We sell kits to people who build their own first-person-view (FPV) racing quadcopters.
We need the bare frame for 7 inch propellers; the owner adds motors, boards, camera and battery.

1. Volume: 2,000 frames a year.
2. Motors stand 280 mm apart on both diagonals. The 177.8 mm propellers must never touch each other, with all play and flex taken up.
3. The 2407-size motors fix with M3 screws on circles of 16 to 19 mm, into threads 3 mm deep. Each pulls up to 15 N, and may not rise more than 1 mm at that thrust.
4. Circuit boards are up to 36 mm square, on M3 studs in a 30.5 mm square, with 22 mm of free height.
5. The 15 g camera has a 26 x 26 mm case and measures 28 mm over its side bosses. Each side has two M2 screws, one 6.3 mm above the other. It must tilt by hand from level to 50 degrees up.
6. Seen from above, the view from midway between the camera's side screws must be free of propellers for 15 degrees either side of the nose.
7. The battery, 75 x 35 mm and 180 g, rides on top with its middle within 5 mm of the centre of thrust. It must not slide forward onto the camera in a crash.
8. All equipment together weighs 450 g.
9. A 100 N knock on any motor mount, or in the middle of the battery's seat, must leave no permanent set. An arm loaded beyond that should bend visibly, not splinter.
10. A damaged arm must be changed with hand tools while the boards stay on.
11. Target mass is 128 g, fasteners included.
12. Assembled, without the owner's equipment, it must fit a 240 x 280 x 50 mm tray.
13. It flies outdoors and lands in wet grass; water must drain out.

The designer's answer:

**Propellers against the view**

I put the origin in the middle of the board stack, with the nose towards -x. The obvious layout is a square, with four equal straight arms. At 280 mm diagonal its sides are 198 mm, so the propellers pass with 20 mm to spare. But with the camera's screws 33.5 mm ahead of the origin, the front discs start only 8 degrees off the nose. The brief wants 15.

So I bend the front arms. All four roots leave the centre at 45 degrees, and the front shanks turn outward by 13 degrees at a screw 41 mm out. With 90 mm from there to the motor, the front motors stand at (-76.7, ±105.3). The rear arms run straight for 150.5 mm, to (106.4, ±106.4). Both diagonals come to 279.9 mm, and the view is clear to 16.3 degrees.

The price is the gap along each side: 183.1 - 177.8 = 5.3 mm. More sweep would close it: 15 degrees would leave only 2.9 mm, and play, flex and undersized screw threads can take all of that. So I stop at 13 degrees, and the arms' location becomes a precision matter.

**Arms that bend before they break**

A one-piece frame would be simplest, but one bent arm would scrap it. I make four separate arms.

Carbon laminate is the natural rival for the sheet. It would save most in the flat plates, but it splinters when overloaded. I choose aluminium 7075-T6, at 72 GPa and about 500 MPa yield. 6061-T6, at about 275 MPa, is too weak for the knock worked out below.

Thickness comes from the 1 mm limit on lift. The clamp ends 46.2 mm from the centre, which leaves a rear lever of 104.3 mm. A solid 12 x 4 mm arm would rise 15 x 104.3³ / (3 x 72,000 x 64) = 1.2 mm from its own bending alone. At 6 mm thick, with 1 mm chamfers, the solid arm rises 0.4 mm, but it is heavy. I therefore keep 12 x 6 mm and pocket it from below. A channel along the shank widens from 4.6 to 9 mm as the moment falls, under a 1 mm floor. At its widest it leaves 25 of the 70 mm² section. I estimate 0.8 mm of lift with the clamp's flex included, still to be tested.

The 100 N knock gives 100 x 109.5 = 10.95 N m at the rear arm's outer screw. Across the hole there, the section modulus is about 48.4 mm³, so the stress is 226 MPa. Where the channel reaches full width, 45 mm from the motor, it is 4,500 / 19.6 = 230 MPa. The worst place is a second pocket, between the two root screws. If the screws alone react the moment, 7.6 N m remains there on 26 mm³, which is 293 MPa.

Under the motor the floor is 1.5 mm. Four slots, 3.1 mm wide, take screws on any circle from 16 to 19 mm. M3 x 4 screws enter the motor by 2.5 mm, with their heads sheltered in the pocket. The chamfers also spare the motor wires, which are taped along the arm.

**A clamp that lets an arm go**

Each root lies between two 2 mm plates, held by M3 screws 21.6 and 41 mm from the centre. The inner four stand on the boards' 30.5 mm square, so they also serve as the studs. They are 16 mm long and rise 4.5 mm above their nuts, for the boards' spacers to screw onto.

Two plain holes in the root would mean pulling out a stud to change an arm, and the boards with it. Instead the inner end is a fork, open to the centre. You take out the outer screw, slacken the inner one and draw the arm out.

Hole and fork are both 3.05 mm wide. On full-size screws 19.4 mm apart, that lets an arm swing 0.05 / 19.4 rad, or 0.15 degrees. The roots end in mitres 0.1 mm apart, so a blow on a tip passes to the neighbouring arms.

Loose nuts couldn't be held under the boards, so eight hardened self-clinching nuts are pressed into the upper plate. Their flanges are on top, where the screws pull them into their seats.

**Cage, camera and battery**

Four standoffs, 35 mm long, carry the top plate. They stand on the bottom plate, beside the arms. At the same length, standing them on the clamp plate would add 8 mm and make the frame 50.9 mm high, too much for the tray. Between nuts and top plate, 25.5 mm is left for boards.

The camera sits between two upright plates 28.1 mm apart. Its case passes between the front standoffs, which leave 26.5 mm. The camera plates need no screws to the frame: their tabs enter slots above and below, and their rear shoulders are 0.08 mm taller than the standoffs, so the frame's plates spring onto them. That nip depends on length, so I hold standoffs and camera plates to 0.02 mm.

The centre of thrust is (106.4 - 76.7) / 2 = 14.9 mm behind the origin. A second 2 mm plate over the nose ends at x = -21. A 75 mm battery pushed against its edge has its middle at 16.5, and the same edge is meant to stop it sliding forward. The battery is strapped round the top plate's waist.

**Making and building it**

Press tools for this many outlines would each make only 2,000 to 4,000 pieces a year, and the arms need pockets anyway. All the flat pieces are routed from sheet or plate and anodised black. The standoffs are turned from 6061-T6. Screws, clinch nuts and grommets are bought, and one 2 mm hex key fits all sixteen screws.

The nuts are pressed in first. The four stack screws then join the two plates loosely, 6.5 mm apart. Each arm slides in until its fork stops on its screw, and takes its outer screw. After the last arm all eight are tightened to 0.9 N m with thread lock. Standoffs, camera plates, top plate and nose plate follow, and four countersunk screws at 0.5 N m close the cage. Antenna and power lead are tied through slots at the tail.

**Check against the brief**

- Volume: not shown. Routing and turning suit 2,000 sets, but machine hours and cost per frame must still be worked out.
- Diagonals: met, 279.9 mm.
- Propellers never touching: to be tested. I estimate that play, hole positions and flex take 1.8 of the 5.3 mm, and undersized screw threads up to 1.1 mm more, which leaves 2.4 mm. The front discs also pass the top plate's front corners by 2.9 mm. Every build needs its propellers turned by hand first.
- Motor fixing: met with M3 x 4 screws; longer ones would bottom in the motor.
- Lift at 15 N: to be tested, estimate 0.8 mm.
- Boards: met, 25.5 mm high, with 2.8 mm between a 36 mm board and the camera plates.
- Camera tilt: to be tested. The slot reaches level to within half a degree and goes well past 50. But a case with its lower screws at mid-height clears the top plate through the whole swing only if its front stands no more than 8.4 mm ahead of the screws. I must ask the buyer for that length; a longer case needs a lower pivot in the camera plates.
- View: met, 16.3 degrees.
- Battery: its place is met, 1.6 mm from the centre of thrust. Its hold in a crash isn't shown: it could ride over the 2 mm edge, so strap and edge need a crash test, and the nose plate a higher stop if they fail it.
- Equipment of 450 g: met. Four motors lift the 0.6 kg aircraft at about 10 g, so the battery loads its deck with 18 N, well inside the knock.
- Knock on the deck: met. With pinned ends and the load at its worst place, the honeycomb sees about 285 MPa.
- Knock on a motor: to be tested. The rear arm's 293 MPa is inside yield, but I only estimate the clamp plate, at 245 MPa, and the bent arms also twist their roots; both need a proper sum before release.
- Bending before breaking: to be tested; the alloy is ductile.
- Arm change: met. One hex key does it, and the inner screw stays in as the boards' stud.
- Mass: missed. I estimate 146 g, 18 g over, which is the price of metal plates. Before release, will the buyer accept that, or have carbon in every plate but the clamp plate, which saves about 12.4 cm³ x 1.2 g/cm³ = 15 g but is still 3 g over, can splinter in a crash and softens the clamp, so that lift and both knocks, on motor and deck, must be worked out again?
- Tray: met, 215 x 248 x 43 mm.
- Drainage: met. Pockets open downward, and the bottom plate has openings under the roots.

Two more trade-offs remain. The open channel makes the arms soft in twist, with a mode that I estimate near 126 Hz. The propellers pass through it at 126 x 60 = 7,560 rpm, so this stays open: a run-up on the bench must show whether the arms shake, and if they do, the channel must be narrower or ribbed diagonally. And the frame conducts, so I put eight silicone grommets in the kit's bag, enough to insulate the corner holes of two boards. The model doesn't have the carbon plates: every plate in it is metal. The grommets and the battery strap aren't in it yet either.

design.py (build123d, millimetres) builds the pieces and their assembly, and ends with product, the parts list, where each made piece names the folder of its shop programs. Its other words: bodies: what moves as one, the first standing still; joins: how the copies of a body hold; order: each copy with the way it comes from, and how far; part_of: the larger machine; carries: the load of its use; yearly: how many are made in a year; spec: the ratings, loads, sizes and flows of such a product; tools: tool points with their payload; tolerances: datums, sizes and fits that matter, by piece.

FILE: design.py
"""7 inch FPV quadcopter frame, 280 mm wheelbase: the bare kit, without motors or electronics.

The origin lies under the middle of the board stack, and the nose points to -x.
"""
import math

from build123d import *


SHEET_ALLOY = "aluminium 7075-T6"
STANDOFF_ALLOY = "aluminium 6061-T6"
PLATE_T = 2
ARM_T = 6
INSIDE_R = 1  # corners of the windows in the plates

# Fasteners
THREAD_D, THREAD_PITCH = 3, 0.5  # M3
SCREW_HOLE_D = 3.2
SUNK_HEAD_D, SUNK_HEAD_RIM = 6, 0.2  # DIN 7991 M3; the head's rim stands on the countersink
SUNK_HEAD_H = SUNK_HEAD_RIM + (SUNK_HEAD_D - THREAD_D) / 2
TOP_HOLE_D, COUNTERSINK_D = 3.4, SUNK_HEAD_D  # the countersink takes under two thirds of the sheet
BUTTON_D, BUTTON_H = 5.7, 1.65  # ISO 7380 M3
SOCKET_AF, SOCKET_DEPTH = 2, 1.1
NUT_D, NUT_H = 6.3, 1.5  # M3 self-clinching nut
NUT_SEAT_D, NUT_SHANK_L = 4.2, 0.9  # the seat's edge stays sharp, for the nut to clinch
ARM_SCREW_L, STACK_SCREW_L, TOP_SCREW_L = 12, 16, 10
STANDOFF_SCREW_L = 8
LEAD_IN = 0.3  # chamfer at the mouths of holes and the ends of tabs

# Layout
ROOT_ANGLE = 45  # the four roots lie on the diagonals of the stack
ROOT_ANGLES = [ROOT_ANGLE + 90 * k for k in range(4)]  # rear right, front right, front left, rear left
STACK_PITCH = 30.5  # standard flight controller pattern, 30.5 x 30.5, M3
STACK_SCREW_R = STACK_PITCH / math.sqrt(2)
ARM_SCREW_R = 41
REAR_REACH = 109.5  # from the arm screw to the motor axis
FRONT_REACH = 90
FRONT_SWEEP = 13  # the front arms bend outward at the arm screw, out of the camera's view
FRONT_POST = (-40, 16.25)
REAR_POST = (38.5, 11.25)

# Arms; the pad's corners are (along, across, radius) from the motor axis
ARM_W = 12
ARM_CHAMFER = 1  # round both faces
BEND_R = 20  # inside of a front arm's bend
MITRE_PLAY, MITRE_R, ROOT_NOSE_X = 0.1, 1.5, 3  # a blow on a tip is passed to the neighbouring roots
ROOT_FIT_D = 3.05  # a reamed hole on the arm screw and a fork on the stack screw clock each arm within 0.15 degrees
FORK_MOUTH_W, FORK_FUNNEL_X, FORK_THROAT_X = 4, 16, 19  # the fork narrows onto its screw
PAD_CORNERS = [(-17.5, ARM_W / 2, 15), (-11.3, 12.7, 2), (0, 11, 55), (9.2, 12.1, 3)]
PAD_TIP = (25, 0, 6)
MOTOR_CIRCLES = (16, 19)  # standard M3 motor patterns: opposite holes 16 to 19 apart
MOTOR_SLOT_R, MOTOR_SLOT_ANGLE, MOTOR_SLOT_W = sum(MOTOR_CIRCLES) / 4, 45, 3.1
MOTOR_SLOT_L = (MOTOR_CIRCLES[1] - MOTOR_CIRCLES[0]) / 2 + MOTOR_SLOT_W
MOTOR_RELIEF_D = 6.8
TIP_WINDOW_AT, TIP_WINDOW_R, TIP_WINDOW_FLAT = 12.3, 4, 11.3
ARM_INSIDE_R = 1.4

# Pockets in the arms' undersides. The channel widens as the bending moment falls, and the tip stays solid
RIM, POCKET_R = 1.5, 2.2
SHANK_FLOOR, PAD_FLOOR = 1, 1.5  # the motors take M3 x 4 screws, whose heads lie sheltered in the pocket
ROOT_POCKET_X, ROOT_POCKET_L, ROOT_POCKET_W = 31, 12.5, 8  # between the two screws
CHANNEL_START, CHANNEL_START_W, CHANNEL_WIDE_AT, CHANNEL_END = -83, 4.6, -45, -26  # from the motor axis
PAD_POCKET_CORNERS = [(CHANNEL_END + RIM, ARM_W / 2 - RIM, POCKET_R), (-16.8, ARM_W / 2 - RIM, 12), (-10.7, 11.1, POCKET_R), (0, 9.5, 50), (10.2, 10.6, POCKET_R)]
COLLAR_D = 8.8  # round the motor shaft's relief

# Clamp: four pointed windows run through the clamp plate and the roots
HUB_W, HUB_BLEND_R = 37, 10
LOBE_R, LOBE_AT = ARM_W / 2, 40.2  # the lobes' round ends, and their centres' distance from the middle
HUB_WEB, HUB_WINDOW_W, HUB_WINDOW_END = 4, 7, 13
HUB_WINDOW_X = (HUB_WEB + HUB_WINDOW_END) / 2
DRAIN_AT, DRAIN_D = 10, 7  # in the bottom plate, under each fork
DRAIN_SLOT_L, DRAIN_SLOT_W = 10, 5  # in the bottom plate, under each root's pocket
BAY_WINDOW_X, NOSE_WINDOW_END, TAIL_WINDOW_END, BAY_WINDOW_R = 11, 22, 25, 1.6  # in the bottom plate, between the roots

# Nose and tail, alike in the bottom and top plates
EAR_R = 4.5
NOSE_NOTCH_X, NOSE_NOTCH_R, NOSE_NOTCH_ANGLE = -30, 4, 27
TAIL_NOTCH_X, TAIL_NOTCH_R, TAIL_NOTCH_ANGLE = 37, 3, 45
FLANK_ANGLE = 14  # the ears' outer edges, to the centre line
LOBE_LEAN, EAR_BLEND_R = 8, 4  # from the bottom plate's lobes into its ears
TIE_SLOT_X, TIE_SLOT_L, TIE_SLOT_W = 29, 5, 2  # for the cable ties of antenna and power lead
BOTTOM_TIE_Y, TOP_TIE_Y = 9, 6.3

# Top plate and nose plate
WAIST_R = 75
NUB_Y, NUB_R, NUB_BLEND_R = 11.3, 1.5, 1.2  # a nub on each side, level with the middle of the stack
HEX_AF, HEX_PITCH = 6.8, 8.9
HEX_FRONT_X, HEX_REAR_X, HEX_REAR_COUNT = -17.5, 2, 3
HEX_LIMIT_Y = 8.4  # the outer rows are cut off here
NOSE_PLATE_END_X, NOSE_PLATE_R = -21, 3.5

# Standoffs
STANDOFF_L, STANDOFF_D, STANDOFF_WAIST_D = 35, 6, 5
STANDOFF_END_L, STANDOFF_TAPER_L, STANDOFF_CHAMFER = 8, 0.5, 0.2
TAP_DRILL_D, DRILL_POINT = THREAD_D - THREAD_PITCH, 118
THREAD_DEPTH, DRILL_DEPTH = 10, 12

# Camera plates; x as in the frame, heights from the bottom plate
CAMERA_BAY = 28.1
CAMERA_FRONT_X, CAMERA_FOOT_X, CAMERA_BACK_X = -36.3, -26.3, -20.8
CAMERA_KNEE, CAMERA_SHOULDER = (9.5, 10), (24.5, 20)  # height and radius of the back edge's two bends
CAMERA_PIVOT, CAMERA_HOLE_D = (-33.5, 19.5), 2.2  # M2; the camera tilts from 0 to 50 degrees
TILT_SLOT_R, TILT_SLOT_W, TILT_SLOT_FROM, TILT_SLOT_ARC = 6.3, 3, -35, 120  # for the camera's upper side screw
TAB_X, TAB_W, TAB_H, RELIEF_D = -31.5, 5, 1.8, 1.6  # tabs and their slots
TAB_END_PLAY, TAB_SIDE_PLAY = 0.05, 0.1
# The shoulders behind the tabs stand taller than the standoffs, so that top and bottom plate spring onto them and clamp
# them; those in front, next to the standoffs, stand back
CAMERA_NIP, FRONT_SHOULDER_DROP = 0.08, 0.15
CAMERA_PLATE_H = STANDOFF_L + CAMERA_NIP
NIP_X = (TAB_X + TAB_W / 2 + RELIEF_D + CAMERA_FOOT_X) / 2  # the middle of the lower rear shoulder

# Heights of the undersides
BOTTOM_Z = BUTTON_H
ARM_Z = BOTTOM_Z + PLATE_T
CLAMP_Z = ARM_Z + ARM_T
TOP_Z = ARM_Z + STANDOFF_L
NOSE_Z = TOP_Z + PLATE_T


def polar(radius, angle):
    return radius * math.cos(math.radians(angle)), radius * math.sin(math.radians(angle))


def both_sides(*points):
    return [(x, side * y) for x, y in points for side in (1, -1)]


ARM_SCREWS = [polar(ARM_SCREW_R, angle) for angle in ROOT_ANGLES]
STACK_SCREWS = [polar(STACK_SCREW_R, angle) for angle in ROOT_ANGLES]
ROOT_HOLE = (ARM_SCREW_R, 0)
POSTS = both_sides(FRONT_POST, REAR_POST)
TAB_SLOTS = both_sides((TAB_X, (CAMERA_BAY + PLATE_T) / 2))
BOTTOM_TIE_SLOTS, TOP_TIE_SLOTS = both_sides((TIE_SLOT_X, BOTTOM_TIE_Y)), both_sides((TIE_SLOT_X, TOP_TIE_Y))
HEX_CENTRES = [(HEX_FRONT_X, 0), *[(HEX_REAR_X + k * HEX_PITCH, 0) for k in range(HEX_REAR_COUNT)]]
HALF_HEX_CENTRES = [(x + HEX_PITCH / 2, polar(HEX_PITCH, 60)[1]) for x, _ in HEX_CENTRES[:-1]]


def motor_seat(reach, sweep):
    """The motor axis of an arm whose root lies along +x, turned to the shank."""
    return Pos(ARM_SCREW_R, 0) * Rot(0, 0, sweep) * Pos(reach, 0)


def edge(point, heading, offset=0):
    """A straight edge that passes offset to the left of point."""
    return Vector(point) + Vector(polar(offset, heading + 90)), Vector(polar(1, heading))


def corners_of(*chain):
    """The corners (x, y, radius) of a chain: edge, radius, edge, radius, ..., edge."""
    corners = []
    for (a, way_a), radius, (b, way_b) in zip(chain[::2], chain[1::2], chain[2::2]):
        meet = a + way_a * ((b - a).cross(way_b).Z / way_a.cross(way_b).Z)
        corners.append((meet.X, meet.Y, radius))
    return corners


def mirrored(corners):
    return [(x, -y, radius) for x, y, radius in reversed(corners)]


def rounded_outline(corners):
    """A polygon through corners (x, y, radius) given clockwise, each filleted."""
    with BuildSketch() as outline:
        Polygon(*[(x, y) for x, y, _ in reversed(corners)], align=None)
        for x, y, radius in corners:
            if radius:
                fillet(outline.vertices().sort_by_distance((x, y, 0))[0], radius)
    return outline.sketch


def symmetric_outline(side):
    return rounded_outline(side + mirrored(side))


def hub_window():
    """The clamp plate's pointed window over the root that lies along +x."""
    point, half = HUB_WEB / math.sqrt(2), HUB_WINDOW_W / 2
    side = [(point + half, half, INSIDE_R), (HUB_WINDOW_END, half, INSIDE_R)]
    return rounded_outline([(point, 0, INSIDE_R), *side, *mirrored(side)])


def bay_window(end):
    """A triangular window between the two roots on either side of +x"""
    half = end - BAY_WINDOW_X
    return rounded_outline([(BAY_WINDOW_X, 0, BAY_WINDOW_R), (end, half, BAY_WINDOW_R), (end, -half, BAY_WINDOW_R)])


def hex_window(limit=None):
    """A honeycomb cell, points across the frame; limit cuts its +y side off."""
    with BuildSketch() as cell:
        RegularPolygon(HEX_AF / 2, 6, major_radius=False, rotation=90)
        if limit is not None:
            split(bisect_by=Plane.XZ.offset(-limit))
        fillet(cell.vertices(), INSIDE_R)
    return cell.sketch


def tab_slot():
    """The slot for a camera plate's tab, its corners relieved for the cutter"""
    length, width = TAB_W + TAB_END_PLAY, PLATE_T + TAB_SIDE_PLAY
    with BuildSketch() as slot:
        Rectangle(length, width)
        with GridLocations(length - RELIEF_D, width, 2, 2):
            Circle(RELIEF_D / 2)
    return slot.sketch


NOSE_NOTCH = (edge((NOSE_NOTCH_X, 0), 90), NOSE_NOTCH_R, edge(FRONT_POST, 180 - NOSE_NOTCH_ANGLE, EAR_R), EAR_R)
TAIL_NOTCH = (EAR_R, edge(REAR_POST, 180 + TAIL_NOTCH_ANGLE, EAR_R), TAIL_NOTCH_R, edge((TAIL_NOTCH_X, 0), -90))
FRONT_FLANK = edge(FRONT_POST, -FLANK_ANGLE, EAR_R)


def arm_outline(reach, sweep):
    """An arm with its root along +x from the frame's centre, its shank bent by sweep at the arm screw."""
    seat, half = motor_seat(reach, sweep), ARM_W / 2
    point = MITRE_PLAY / math.sqrt(2)
    mitre = [(ROOT_NOSE_X, ROOT_NOSE_X - point, MITRE_R), (point + half, half, MITRE_R)]
    bend_shift = half * math.tan(math.radians(sweep / 2))
    pad = [(*tuple((seat * Pos(x, y)).position)[:2], radius) for x, y, radius in [*PAD_CORNERS, PAD_TIP, *mirrored(PAD_CORNERS)]]
    if sweep:
        pad = [(ARM_SCREW_R - bend_shift, half, BEND_R), *pad, (ARM_SCREW_R + bend_shift, -half, LOBE_R)]
    return rounded_outline([*mitre, *pad, *mirrored(mitre)])


def root_fork():
    """The root's window, open to the centre and running out in the slot that slides onto the stack screw"""
    point, mouth, half, slot = HUB_WEB / math.sqrt(2), FORK_MOUTH_W / 2, HUB_WINDOW_W / 2, ROOT_FIT_D / 2
    with BuildSketch() as fork:
        add(symmetric_outline([(0, mouth, ARM_INSIDE_R), (point + mouth, mouth, INSIDE_R), (point + half, half, ARM_INSIDE_R),
                               (FORK_FUNNEL_X, half, ARM_INSIDE_R), (FORK_THROAT_X, slot, ARM_INSIDE_R), (STACK_SCREW_R, slot, 0)]))
        with Locations((STACK_SCREW_R, 0)):
            Circle(slot)
    return fork.sketch


def root_pocket():
    with BuildSketch() as pocket:
        with Locations((ROOT_POCKET_X, 0)):
            RectangleRounded(ROOT_POCKET_L, ROOT_POCKET_W, POCKET_R)
    return pocket.sketch


def shank_channel():
    """Drawn about the motor axis."""
    half = ARM_W / 2 - RIM
    return symmetric_outline([(CHANNEL_START, CHANNEL_START_W / 2, POCKET_R), (CHANNEL_WIDE_AT, half, BEND_R), (CHANNEL_END, half, POCKET_R)])


def pad_pocket():
    """Drawn about the motor axis."""
    with BuildSketch() as pocket:
        add(symmetric_outline(PAD_POCKET_CORNERS))
        Circle(COLLAR_D / 2, mode=Mode.SUBTRACT)
    return pocket.sketch


def arm_body(reach, sweep):
    seat = motor_seat(reach, sweep)
    with BuildSketch() as tip_window:
        with Locations((TIP_WINDOW_AT, 0)):
            Circle(TIP_WINDOW_R)
        split(bisect_by=Plane.YZ.offset(TIP_WINDOW_FLAT))
        fillet(tip_window.vertices().group_by(Axis.X)[0], ARM_INSIDE_R)
    with BuildPart() as arm:
        extrude(arm_outline(reach, sweep), amount=ARM_T)
        levels = arm.edges().group_by(Axis.Z)
        chamfer(levels[0] + levels[-1], ARM_CHAMFER)
        with BuildSketch(Plane(seat)):
            Circle(MOTOR_RELIEF_D / 2)
            with PolarLocations(MOTOR_SLOT_R, 4, MOTOR_SLOT_ANGLE):
                SlotOverall(MOTOR_SLOT_L, MOTOR_SLOT_W)
            add(tip_window.sketch)
        extrude(amount=ARM_T, mode=Mode.SUBTRACT)
        extrude(root_fork(), amount=ARM_T, mode=Mode.SUBTRACT)
        extrude(root_pocket(), amount=ARM_T - SHANK_FLOOR, mode=Mode.SUBTRACT)
        extrude(seat * shank_channel(), amount=ARM_T - SHANK_FLOOR, mode=Mode.SUBTRACT)
        extrude(seat * pad_pocket(), amount=ARM_T - PAD_FLOOR, mode=Mode.SUBTRACT)
        with Locations(ROOT_HOLE), Locations(Pos(0, 0, ARM_T), Rot(180, 0, 0)):
            CounterSinkHole(ROOT_FIT_D / 2, ROOT_FIT_D / 2 + LEAD_IN, counter_sink_angle=90)
    return arm.part


def make_rear_arm():
    return arm_body(REAR_REACH, 0)


def make_left_front_arm():
    return arm_body(FRONT_REACH, FRONT_SWEEP)


def make_right_front_arm():
    return mirror(make_left_front_arm(), about=Plane.XZ)


def make_bottom_plate():
    rear_lobe, front_lobe = (polar(LOBE_AT, angle) for angle in ROOT_ANGLES[:2])
    side = corners_of(
        *NOSE_NOTCH, edge(FRONT_POST, 0, EAR_R), EAR_BLEND_R,
        edge(front_lobe, 90 + LOBE_LEAN, LOBE_R), LOBE_R, edge(front_lobe, -ROOT_ANGLE, LOBE_R), HUB_BLEND_R,
        edge((0, HUB_W / 2), 0), HUB_BLEND_R,
        edge(rear_lobe, ROOT_ANGLE, LOBE_R), LOBE_R, edge(rear_lobe, -90 - LOBE_LEAN, LOBE_R), EAR_BLEND_R,
        edge(REAR_POST, -FLANK_ANGLE, EAR_R), *TAIL_NOTCH)
    with BuildPart() as plate:
        extrude(symmetric_outline(side), amount=PLATE_T)
        with BuildSketch():
            with PolarLocations(DRAIN_AT, 4, ROOT_ANGLE):
                Circle(DRAIN_D / 2)
            with PolarLocations(ROOT_POCKET_X, 4, ROOT_ANGLE):
                SlotOverall(DRAIN_SLOT_L, DRAIN_SLOT_W)
            add(bay_window(TAIL_WINDOW_END))
            add(bay_window(NOSE_WINDOW_END), rotation=180)
            with Locations(*TAB_SLOTS):
                add(tab_slot())
            with Locations(*BOTTOM_TIE_SLOTS):
                SlotOverall(TIE_SLOT_L, TIE_SLOT_W)
        extrude(amount=PLATE_T, mode=Mode.SUBTRACT)
        with Locations(*ARM_SCREWS, *STACK_SCREWS, *POSTS), Locations(Rot(180, 0, 0)):
            CounterSinkHole(SCREW_HOLE_D / 2, SCREW_HOLE_D / 2 + LEAD_IN, counter_sink_angle=90)
    return plate.part


def make_clamp_plate():
    with BuildPart() as plate:
        with BuildSketch() as cross:
            Rectangle(HUB_W, HUB_W)
            for angle in ROOT_ANGLES[:2]:
                SlotCenterToCenter(2 * LOBE_AT, 2 * LOBE_R, rotation=angle)
            fillet(cross.vertices().sort_by_distance((0, 0, 0))[:8], HUB_BLEND_R)
            with PolarLocations(0, 4, ROOT_ANGLE):
                add(hub_window(), mode=Mode.SUBTRACT)
        extrude(amount=PLATE_T)
        with Locations(Plane.XY.offset(PLATE_T)), Locations(*ARM_SCREWS, *STACK_SCREWS):
            Hole(NUT_SEAT_D / 2)
    return plate.part


def make_top_plate():
    side = corners_of(*NOSE_NOTCH, FRONT_FLANK, WAIST_R, edge(REAR_POST, FLANK_ANGLE, EAR_R), *TAIL_NOTCH)
    with BuildPart() as plate:
        with BuildSketch() as deck:
            add(symmetric_outline(side))
            with Locations(*both_sides((0, NUB_Y))):
                Circle(NUB_R)
            for x, y in both_sides((-NUB_R, NUB_Y), (NUB_R, NUB_Y)):
                roots = deck.vertices().filter_by(lambda v: not math.isclose(abs(v.Y), NUB_Y))
                fillet(roots.sort_by_distance((x, y, 0))[0], NUB_BLEND_R)
        extrude(amount=PLATE_T)
        with BuildSketch():
            with Locations(*HALF_HEX_CENTRES):
                add(hex_window(HEX_LIMIT_Y - HALF_HEX_CENTRES[0][1]))
            mirror(about=Plane.XZ)
            with Locations(*HEX_CENTRES):
                add(hex_window())
            with Locations(*TAB_SLOTS):
                add(tab_slot())
            with Locations(*TOP_TIE_SLOTS):
                SlotOverall(TIE_SLOT_L, TIE_SLOT_W)
        extrude(amount=PLATE_T, mode=Mode.SUBTRACT)
        with Locations(Plane.XY.offset(PLATE_T)):
            with Locations(*both_sides(FRONT_POST)):
                CounterSinkHole(TOP_HOLE_D / 2, TOP_HOLE_D / 2 + LEAD_IN, counter_sink_angle=90)
            with Locations(*both_sides(REAR_POST)):
                CounterSinkHole(TOP_HOLE_D / 2, COUNTERSINK_D / 2, counter_sink_angle=90)
    return plate.part


def make_nose_plate():
    """Raises the top over the camera, covers the tabs and stops the battery."""
    side = corners_of(*NOSE_NOTCH, FRONT_FLANK, NOSE_PLATE_R, edge((NOSE_PLATE_END_X, 0), -90))
    with BuildPart() as plate:
        extrude(symmetric_outline(side), amount=PLATE_T)
        with Locations(Plane.XY.offset(PLATE_T)), Locations(*both_sides(FRONT_POST)):
            CounterSinkHole(TOP_HOLE_D / 2, COUNTERSINK_D / 2, counter_sink_angle=90)
    return plate.part


def make_camera_plate():
    """Drawn flat: y is the height above the bottom plate."""
    height, drop = CAMERA_PLATE_H, FRONT_SHOULDER_DROP
    outline = rounded_outline([(TAB_X, 0, 0), (TAB_X, drop, 0), (CAMERA_FRONT_X, drop, 0), (CAMERA_FRONT_X, height - drop, 0),
                               (TAB_X, height - drop, 0), (TAB_X, height, 0), (CAMERA_BACK_X, height, 0),
                               (CAMERA_BACK_X, *CAMERA_SHOULDER), (CAMERA_FOOT_X, *CAMERA_KNEE), (CAMERA_FOOT_X, 0, 0)])
    with BuildPart() as plate:
        with BuildSketch() as profile:
            add(outline)
            with Locations((TAB_X, height / 2)):
                Rectangle(TAB_W, height + 2 * TAB_H)
            rows = profile.vertices().group_by(Axis.Y)
            chamfer(rows[0] + rows[-1], LEAD_IN)
            for side, span in ((-1, height - 2 * drop), (1, height)):
                with Locations((TAB_X + side * (TAB_W + RELIEF_D) / 2, height / 2)), GridLocations(0, span, 1, 2):
                    Circle(RELIEF_D / 2, mode=Mode.SUBTRACT)
            SlotArc(Edge.make_circle(TILT_SLOT_R, Plane(CAMERA_PIVOT), TILT_SLOT_FROM, TILT_SLOT_FROM + TILT_SLOT_ARC), TILT_SLOT_W, mode=Mode.SUBTRACT)
        extrude(amount=PLATE_T)
        with Locations((*CAMERA_PIVOT, PLATE_T)):
            Hole(CAMERA_HOLE_D / 2)
    return plate.part


def make_standoff():
    outer, waist, thread, pilot = STANDOFF_D / 2, STANDOFF_WAIST_D / 2, THREAD_D / 2, TAP_DRILL_D / 2
    point = pilot / math.tan(math.radians(DRILL_POINT / 2))
    with BuildPart() as standoff:
        with BuildSketch(Plane.XZ):
            Polygon((thread + STANDOFF_CHAMFER, 0), (outer - STANDOFF_CHAMFER, 0), (outer, STANDOFF_CHAMFER), (outer, STANDOFF_END_L),
                    (waist, STANDOFF_END_L + STANDOFF_TAPER_L), (waist, STANDOFF_L / 2), (0, STANDOFF_L / 2),
                    (0, DRILL_DEPTH + point), (pilot, DRILL_DEPTH), (pilot, THREAD_DEPTH), (thread, THREAD_DEPTH), (thread, STANDOFF_CHAMFER), align=None)
        revolve(axis=Axis.Z)
        mirror(about=Plane.XY.offset(STANDOFF_L / 2))
    return standoff.part


def make_button_screw(length):
    """ISO 7380 M3."""
    rim, crown_d = 0.25, 2.4
    with BuildPart() as screw:
        with BuildSketch(Plane.XZ):
            with BuildLine():
                Polyline((crown_d / 2, BUTTON_H), (0, BUTTON_H), (0, -length), (THREAD_D / 2 - LEAD_IN, -length), (THREAD_D / 2, LEAD_IN - length),
                         (THREAD_D / 2, 0), (BUTTON_D / 2, 0), (BUTTON_D / 2, rim))
                RadiusArc((crown_d / 2, BUTTON_H), (BUTTON_D / 2, rim), THREAD_D)
            make_face()
        revolve(axis=Axis.Z)
        with BuildSketch(Plane.XY.offset(BUTTON_H)):
            RegularPolygon(SOCKET_AF / 2, 6, major_radius=False)
        extrude(amount=-SOCKET_DEPTH, mode=Mode.SUBTRACT)
    return screw.part


def make_top_screw():
    """DIN 7991 M3, from the top of its head."""
    with BuildPart() as screw:
        with BuildSketch(Plane.XZ):
            Polygon((0, 0), (0, -TOP_SCREW_L), (THREAD_D / 2 - LEAD_IN, -TOP_SCREW_L), (THREAD_D / 2, LEAD_IN - TOP_SCREW_L),
                    (THREAD_D / 2, -SUNK_HEAD_H), (SUNK_HEAD_D / 2, -SUNK_HEAD_RIM), (SUNK_HEAD_D / 2, 0), align=None)
        revolve(axis=Axis.Z)
        with BuildSketch():
            RegularPolygon(SOCKET_AF / 2, 6, major_radius=False)
        extrude(amount=-SOCKET_DEPTH, mode=Mode.SUBTRACT)
    return screw.part


def make_press_nut():
    with BuildPart() as nut:
        with BuildSketch():
            Circle(NUT_D / 2)
        extrude(amount=NUT_H)
        with BuildSketch():
            Circle(NUT_SEAT_D / 2)
        extrude(amount=-NUT_SHANK_L)
        Hole(THREAD_D / 2)
    return nut.part


if __name__ == "__main__":
    rear_arm, camera_plate, standoff, press_nut = make_rear_arm(), make_camera_plate(), make_standoff(), make_press_nut()
    arm_screw, stack_screw, standoff_screw = (make_button_screw(length) for length in (ARM_SCREW_L, STACK_SCREW_L, STANDOFF_SCREW_L))
    top_screw = make_top_screw()
    rear_right, front_right, front_left, rear_left = (Location((0, 0, ARM_Z), (0, 0, angle)) for angle in ROOT_ANGLES)
    assembly = Compound(children=[
        Location((0, 0, BOTTOM_Z)) * make_bottom_plate(),  # Bottom plate-1
        front_left * make_left_front_arm(),  # Left front arm-1
        front_right * make_right_front_arm(),  # Right front arm-1
        rear_left * rear_arm,  # Rear arm-1
        rear_right * rear_arm,  # Rear arm-2
        Location((0, 0, CLAMP_Z)) * make_clamp_plate(),  # Clamp plate-1
        *[Location((x, y, CLAMP_Z + PLATE_T)) * press_nut for x, y in ARM_SCREWS + STACK_SCREWS],  # Press nut
        *[Location((x, y, BOTTOM_Z), (180, 0, 0)) * arm_screw for x, y in ARM_SCREWS],  # Arm screw
        *[Location((x, y, BOTTOM_Z), (180, 0, 0)) * stack_screw for x, y in STACK_SCREWS],  # Stack screw
        *[Location((x, y, ARM_Z)) * standoff for x, y in POSTS],  # Standoff
        *[Location((x, y, BOTTOM_Z), (180, 0, 0)) * standoff_screw for x, y in POSTS],  # Standoff screw
        *[Location((0, y + PLATE_T / 2, ARM_Z - CAMERA_NIP / 2), (90, 0, 0)) * camera_plate for _, y in TAB_SLOTS],  # Camera plate
        Location((0, 0, TOP_Z)) * make_top_plate(),  # Top plate-1
        Location((0, 0, NOSE_Z)) * make_nose_plate(),  # Nose plate-1
        *[Location((x, y, NOSE_Z + SUNK_HEAD_RIM + (PLATE_T if x < 0 else 0))) * top_screw for x, y in POSTS],  # Top screw
    ])


def copies(name, count):
    return [f"{name}-{k + 1}" for k in range(count)]


def routed(folder):
    return {"folder": folder, "material": SHEET_ALLOY, "finish": "#343437 anodised aluminium"}


def gold_screw(standard, length):
    return {"bought": f"{standard} M{THREAD_D}x{length}", "material": "alloy steel 42CrMo4", "finish": "gold"}


def thread(start, end, male=False):
    return {"male": male, "d": THREAD_D, "pitch": THREAD_PITCH, "from": [0, 0, start], "to": [0, 0, end]}


def hole_pattern(holes, height, zone):
    """Holes cut in one set-up lie within a zone round their places, from the underside and the first and last hole."""
    axes = [[round(x, 3), round(y, 3), height] for x, y in holes]
    underside = [axes[0][0], axes[0][1] - NUT_D / 2, 0]
    return {"general": "ISO 2768-fH", "datums": [underside, axes[0], axes[-1]], "features": [{"at": at, "position": zone} for at in axes]}


def close_length(foot, head):
    """The two faces that bear on bottom and top plate lie within 0.02, so that the camera plates' nip is never lost."""
    return {"general": "ISO 2768-fH", "datums": [foot], "features": [{"at": head, "place": 0.02}]}


def motor_axis(angle, reach, sweep):
    return [round(v, 2) for v in (Location((0, 0, CLAMP_Z), (0, 0, angle)) * motor_seat(reach, sweep)).position]


def slide_in(arm, k):
    return [{"put": [arm], "from": [*(round(v, 4) for v in polar(1, ARMS[arm][0])), 0], "travel": 50},
            {"put": [f"Arm screw-{k}"], "from": DOWN, "travel": 20}]


def stand_post(k):
    return [{"put": [f"Standoff-{k}"], "from": UP, "travel": 20}, {"put": [f"Standoff screw-{k}"], "from": DOWN, "travel": 15}]


UP, DOWN = [0, 0, 1], [0, 0, -1]
ARMS = {"Rear arm-2": (ROOT_ANGLES[0], REAR_REACH, 0), "Right front arm-1": (ROOT_ANGLES[1], FRONT_REACH, -FRONT_SWEEP),
        "Left front arm-1": (ROOT_ANGLES[2], FRONT_REACH, FRONT_SWEEP), "Rear arm-1": (ROOT_ANGLES[3], REAR_REACH, 0)}
FRAME_KG = 0.128
THRUST_N = 15  # an estimate for a 2407 motor with a 7 inch propeller at full throttle; the discs pass each other by 5.3
KNOCK_N = 100  # a hand or a hard landing, on a motor pad or on the battery deck
EQUIPMENT_KG = 0.45  # all that the owner adds

product = {
    "name": "7 inch FPV quadcopter frame",
    "yearly": 2000,
    "part_of": "FPV quadcopter",
    "pieces": {
        "Bottom plate": routed("bottom_plate"),
        "Left front arm": routed("left_front_arm"),
        "Right front arm": routed("right_front_arm"),
        "Rear arm": routed("rear_arm"),
        "Clamp plate": routed("clamp_plate"),
        "Camera plate": routed("camera_plate"),
        "Top plate": routed("top_plate"),
        "Nose plate": routed("nose_plate"),
        "Standoff": {"folder": "standoff", "material": STANDOFF_ALLOY, "finish": "#1f4f86 anodised aluminium",
                     "threads": [thread(0, THREAD_DEPTH), thread(STANDOFF_L, STANDOFF_L - THREAD_DEPTH)]},
        "Press nut": {"bought": f"CLINCH M{THREAD_D}", "material": "stainless steel 420", "finish": "stainless steel"},  # hardened, to clinch in 7075
        # All sixteen screws are class 10.9 steel with a gold-coloured coat, not gold itself
        # Each goes in with medium thread lock: button heads to 0.9 N m, countersunk heads to 0.5 N m.
        "Arm screw": gold_screw("ISO7380", ARM_SCREW_L),
        "Stack screw": gold_screw("ISO7380", STACK_SCREW_L),
        "Standoff screw": gold_screw("ISO7380", STANDOFF_SCREW_L),
        "Top screw": {**gold_screw("countersunk socket screw DIN 7991", TOP_SCREW_L), "threads": [thread(-SUNK_HEAD_H, -TOP_SCREW_L, male=True)]},
    },
    "bodies": {"frame": ["Bottom plate-1"]},
    "joins": [[nut, "Clamp plate-1", "press"] for nut in copies("Press nut", 8)],
    # The stack screws first join the two plates, 6.5 apart. Each arm then slides in between them, its fork on a stack screw as
    # pilot and stop, and takes its arm screw; all eight are tightened after the last arm. Each standoff is held until screwed.
    "order": [
        {"put": ["Bottom plate-1"]},
        {"group": "clamp", "steps": [{"put": ["Clamp plate-1"]}, {"put": copies("Press nut", 8), "from": UP, "travel": 10}]},
        {"put": ["@clamp"], "from": UP, "travel": 20},
        {"put": copies("Stack screw", 4), "from": DOWN, "travel": 25},
        *[step for k, arm in enumerate(ARMS, 1) for step in slide_in(arm, k)],
        *[step for k in range(1, len(POSTS) + 1) for step in stand_post(k)],
        {"put": copies("Camera plate", 2), "from": UP, "travel": 45},
        {"put": ["Top plate-1"], "from": UP, "travel": 15},
        {"put": ["Nose plate-1"], "from": UP, "travel": 15},
        {"put": copies("Top screw", 4), "from": UP, "travel": 20},
    ],
    "tolerances": {
        "Clamp plate": hole_pattern(ARM_SCREWS + STACK_SCREWS, PLATE_T / 2, 0.05),
        "Bottom plate": hole_pattern(ARM_SCREWS + STACK_SCREWS + POSTS, PLATE_T / 2, 0.1),
        "Top plate": hole_pattern(POSTS, LEAD_IN / 2, 0.1),
        **{arm: hole_pattern([ROOT_HOLE, (STACK_SCREW_R, 0)], ARM_T / 2, 0.05) for arm in ("Left front arm", "Right front arm", "Rear arm")},
        "Standoff": close_length([STANDOFF_WAIST_D / 2, 0, 0], [STANDOFF_WAIST_D / 2, 0, STANDOFF_L]),
        "Camera plate": close_length([NIP_X, 0, PLATE_T / 2], [NIP_X, CAMERA_PLATE_H, PLATE_T / 2]),
    },
    "tools": [{"on": "Top plate-1", "at": [0, 0, NOSE_Z], "payload_kg": EQUIPMENT_KG}],
    "carries": [{"on": ["Top plate-1"], "newtons": KNOCK_N}],
    "spec": {
        "grams": round(1000 * FRAME_KG),
        "size": [215, 248, 43],
        # The boards' spacers screw onto the four stack screws, which stand in the clamp plate's pattern
        "mates": [["Clamp plate-1", f"holes {STACK_PITCH}"], *[[arm, f"PCD {circle}"] for arm in ARMS for circle in MOTOR_CIRCLES]],
        "loads": [{"on": arm, "newtons": newtons, "way": UP, "at": motor_axis(*ARMS[arm])} for newtons in (THRUST_N, KNOCK_N) for arm in ARMS],
    },
}
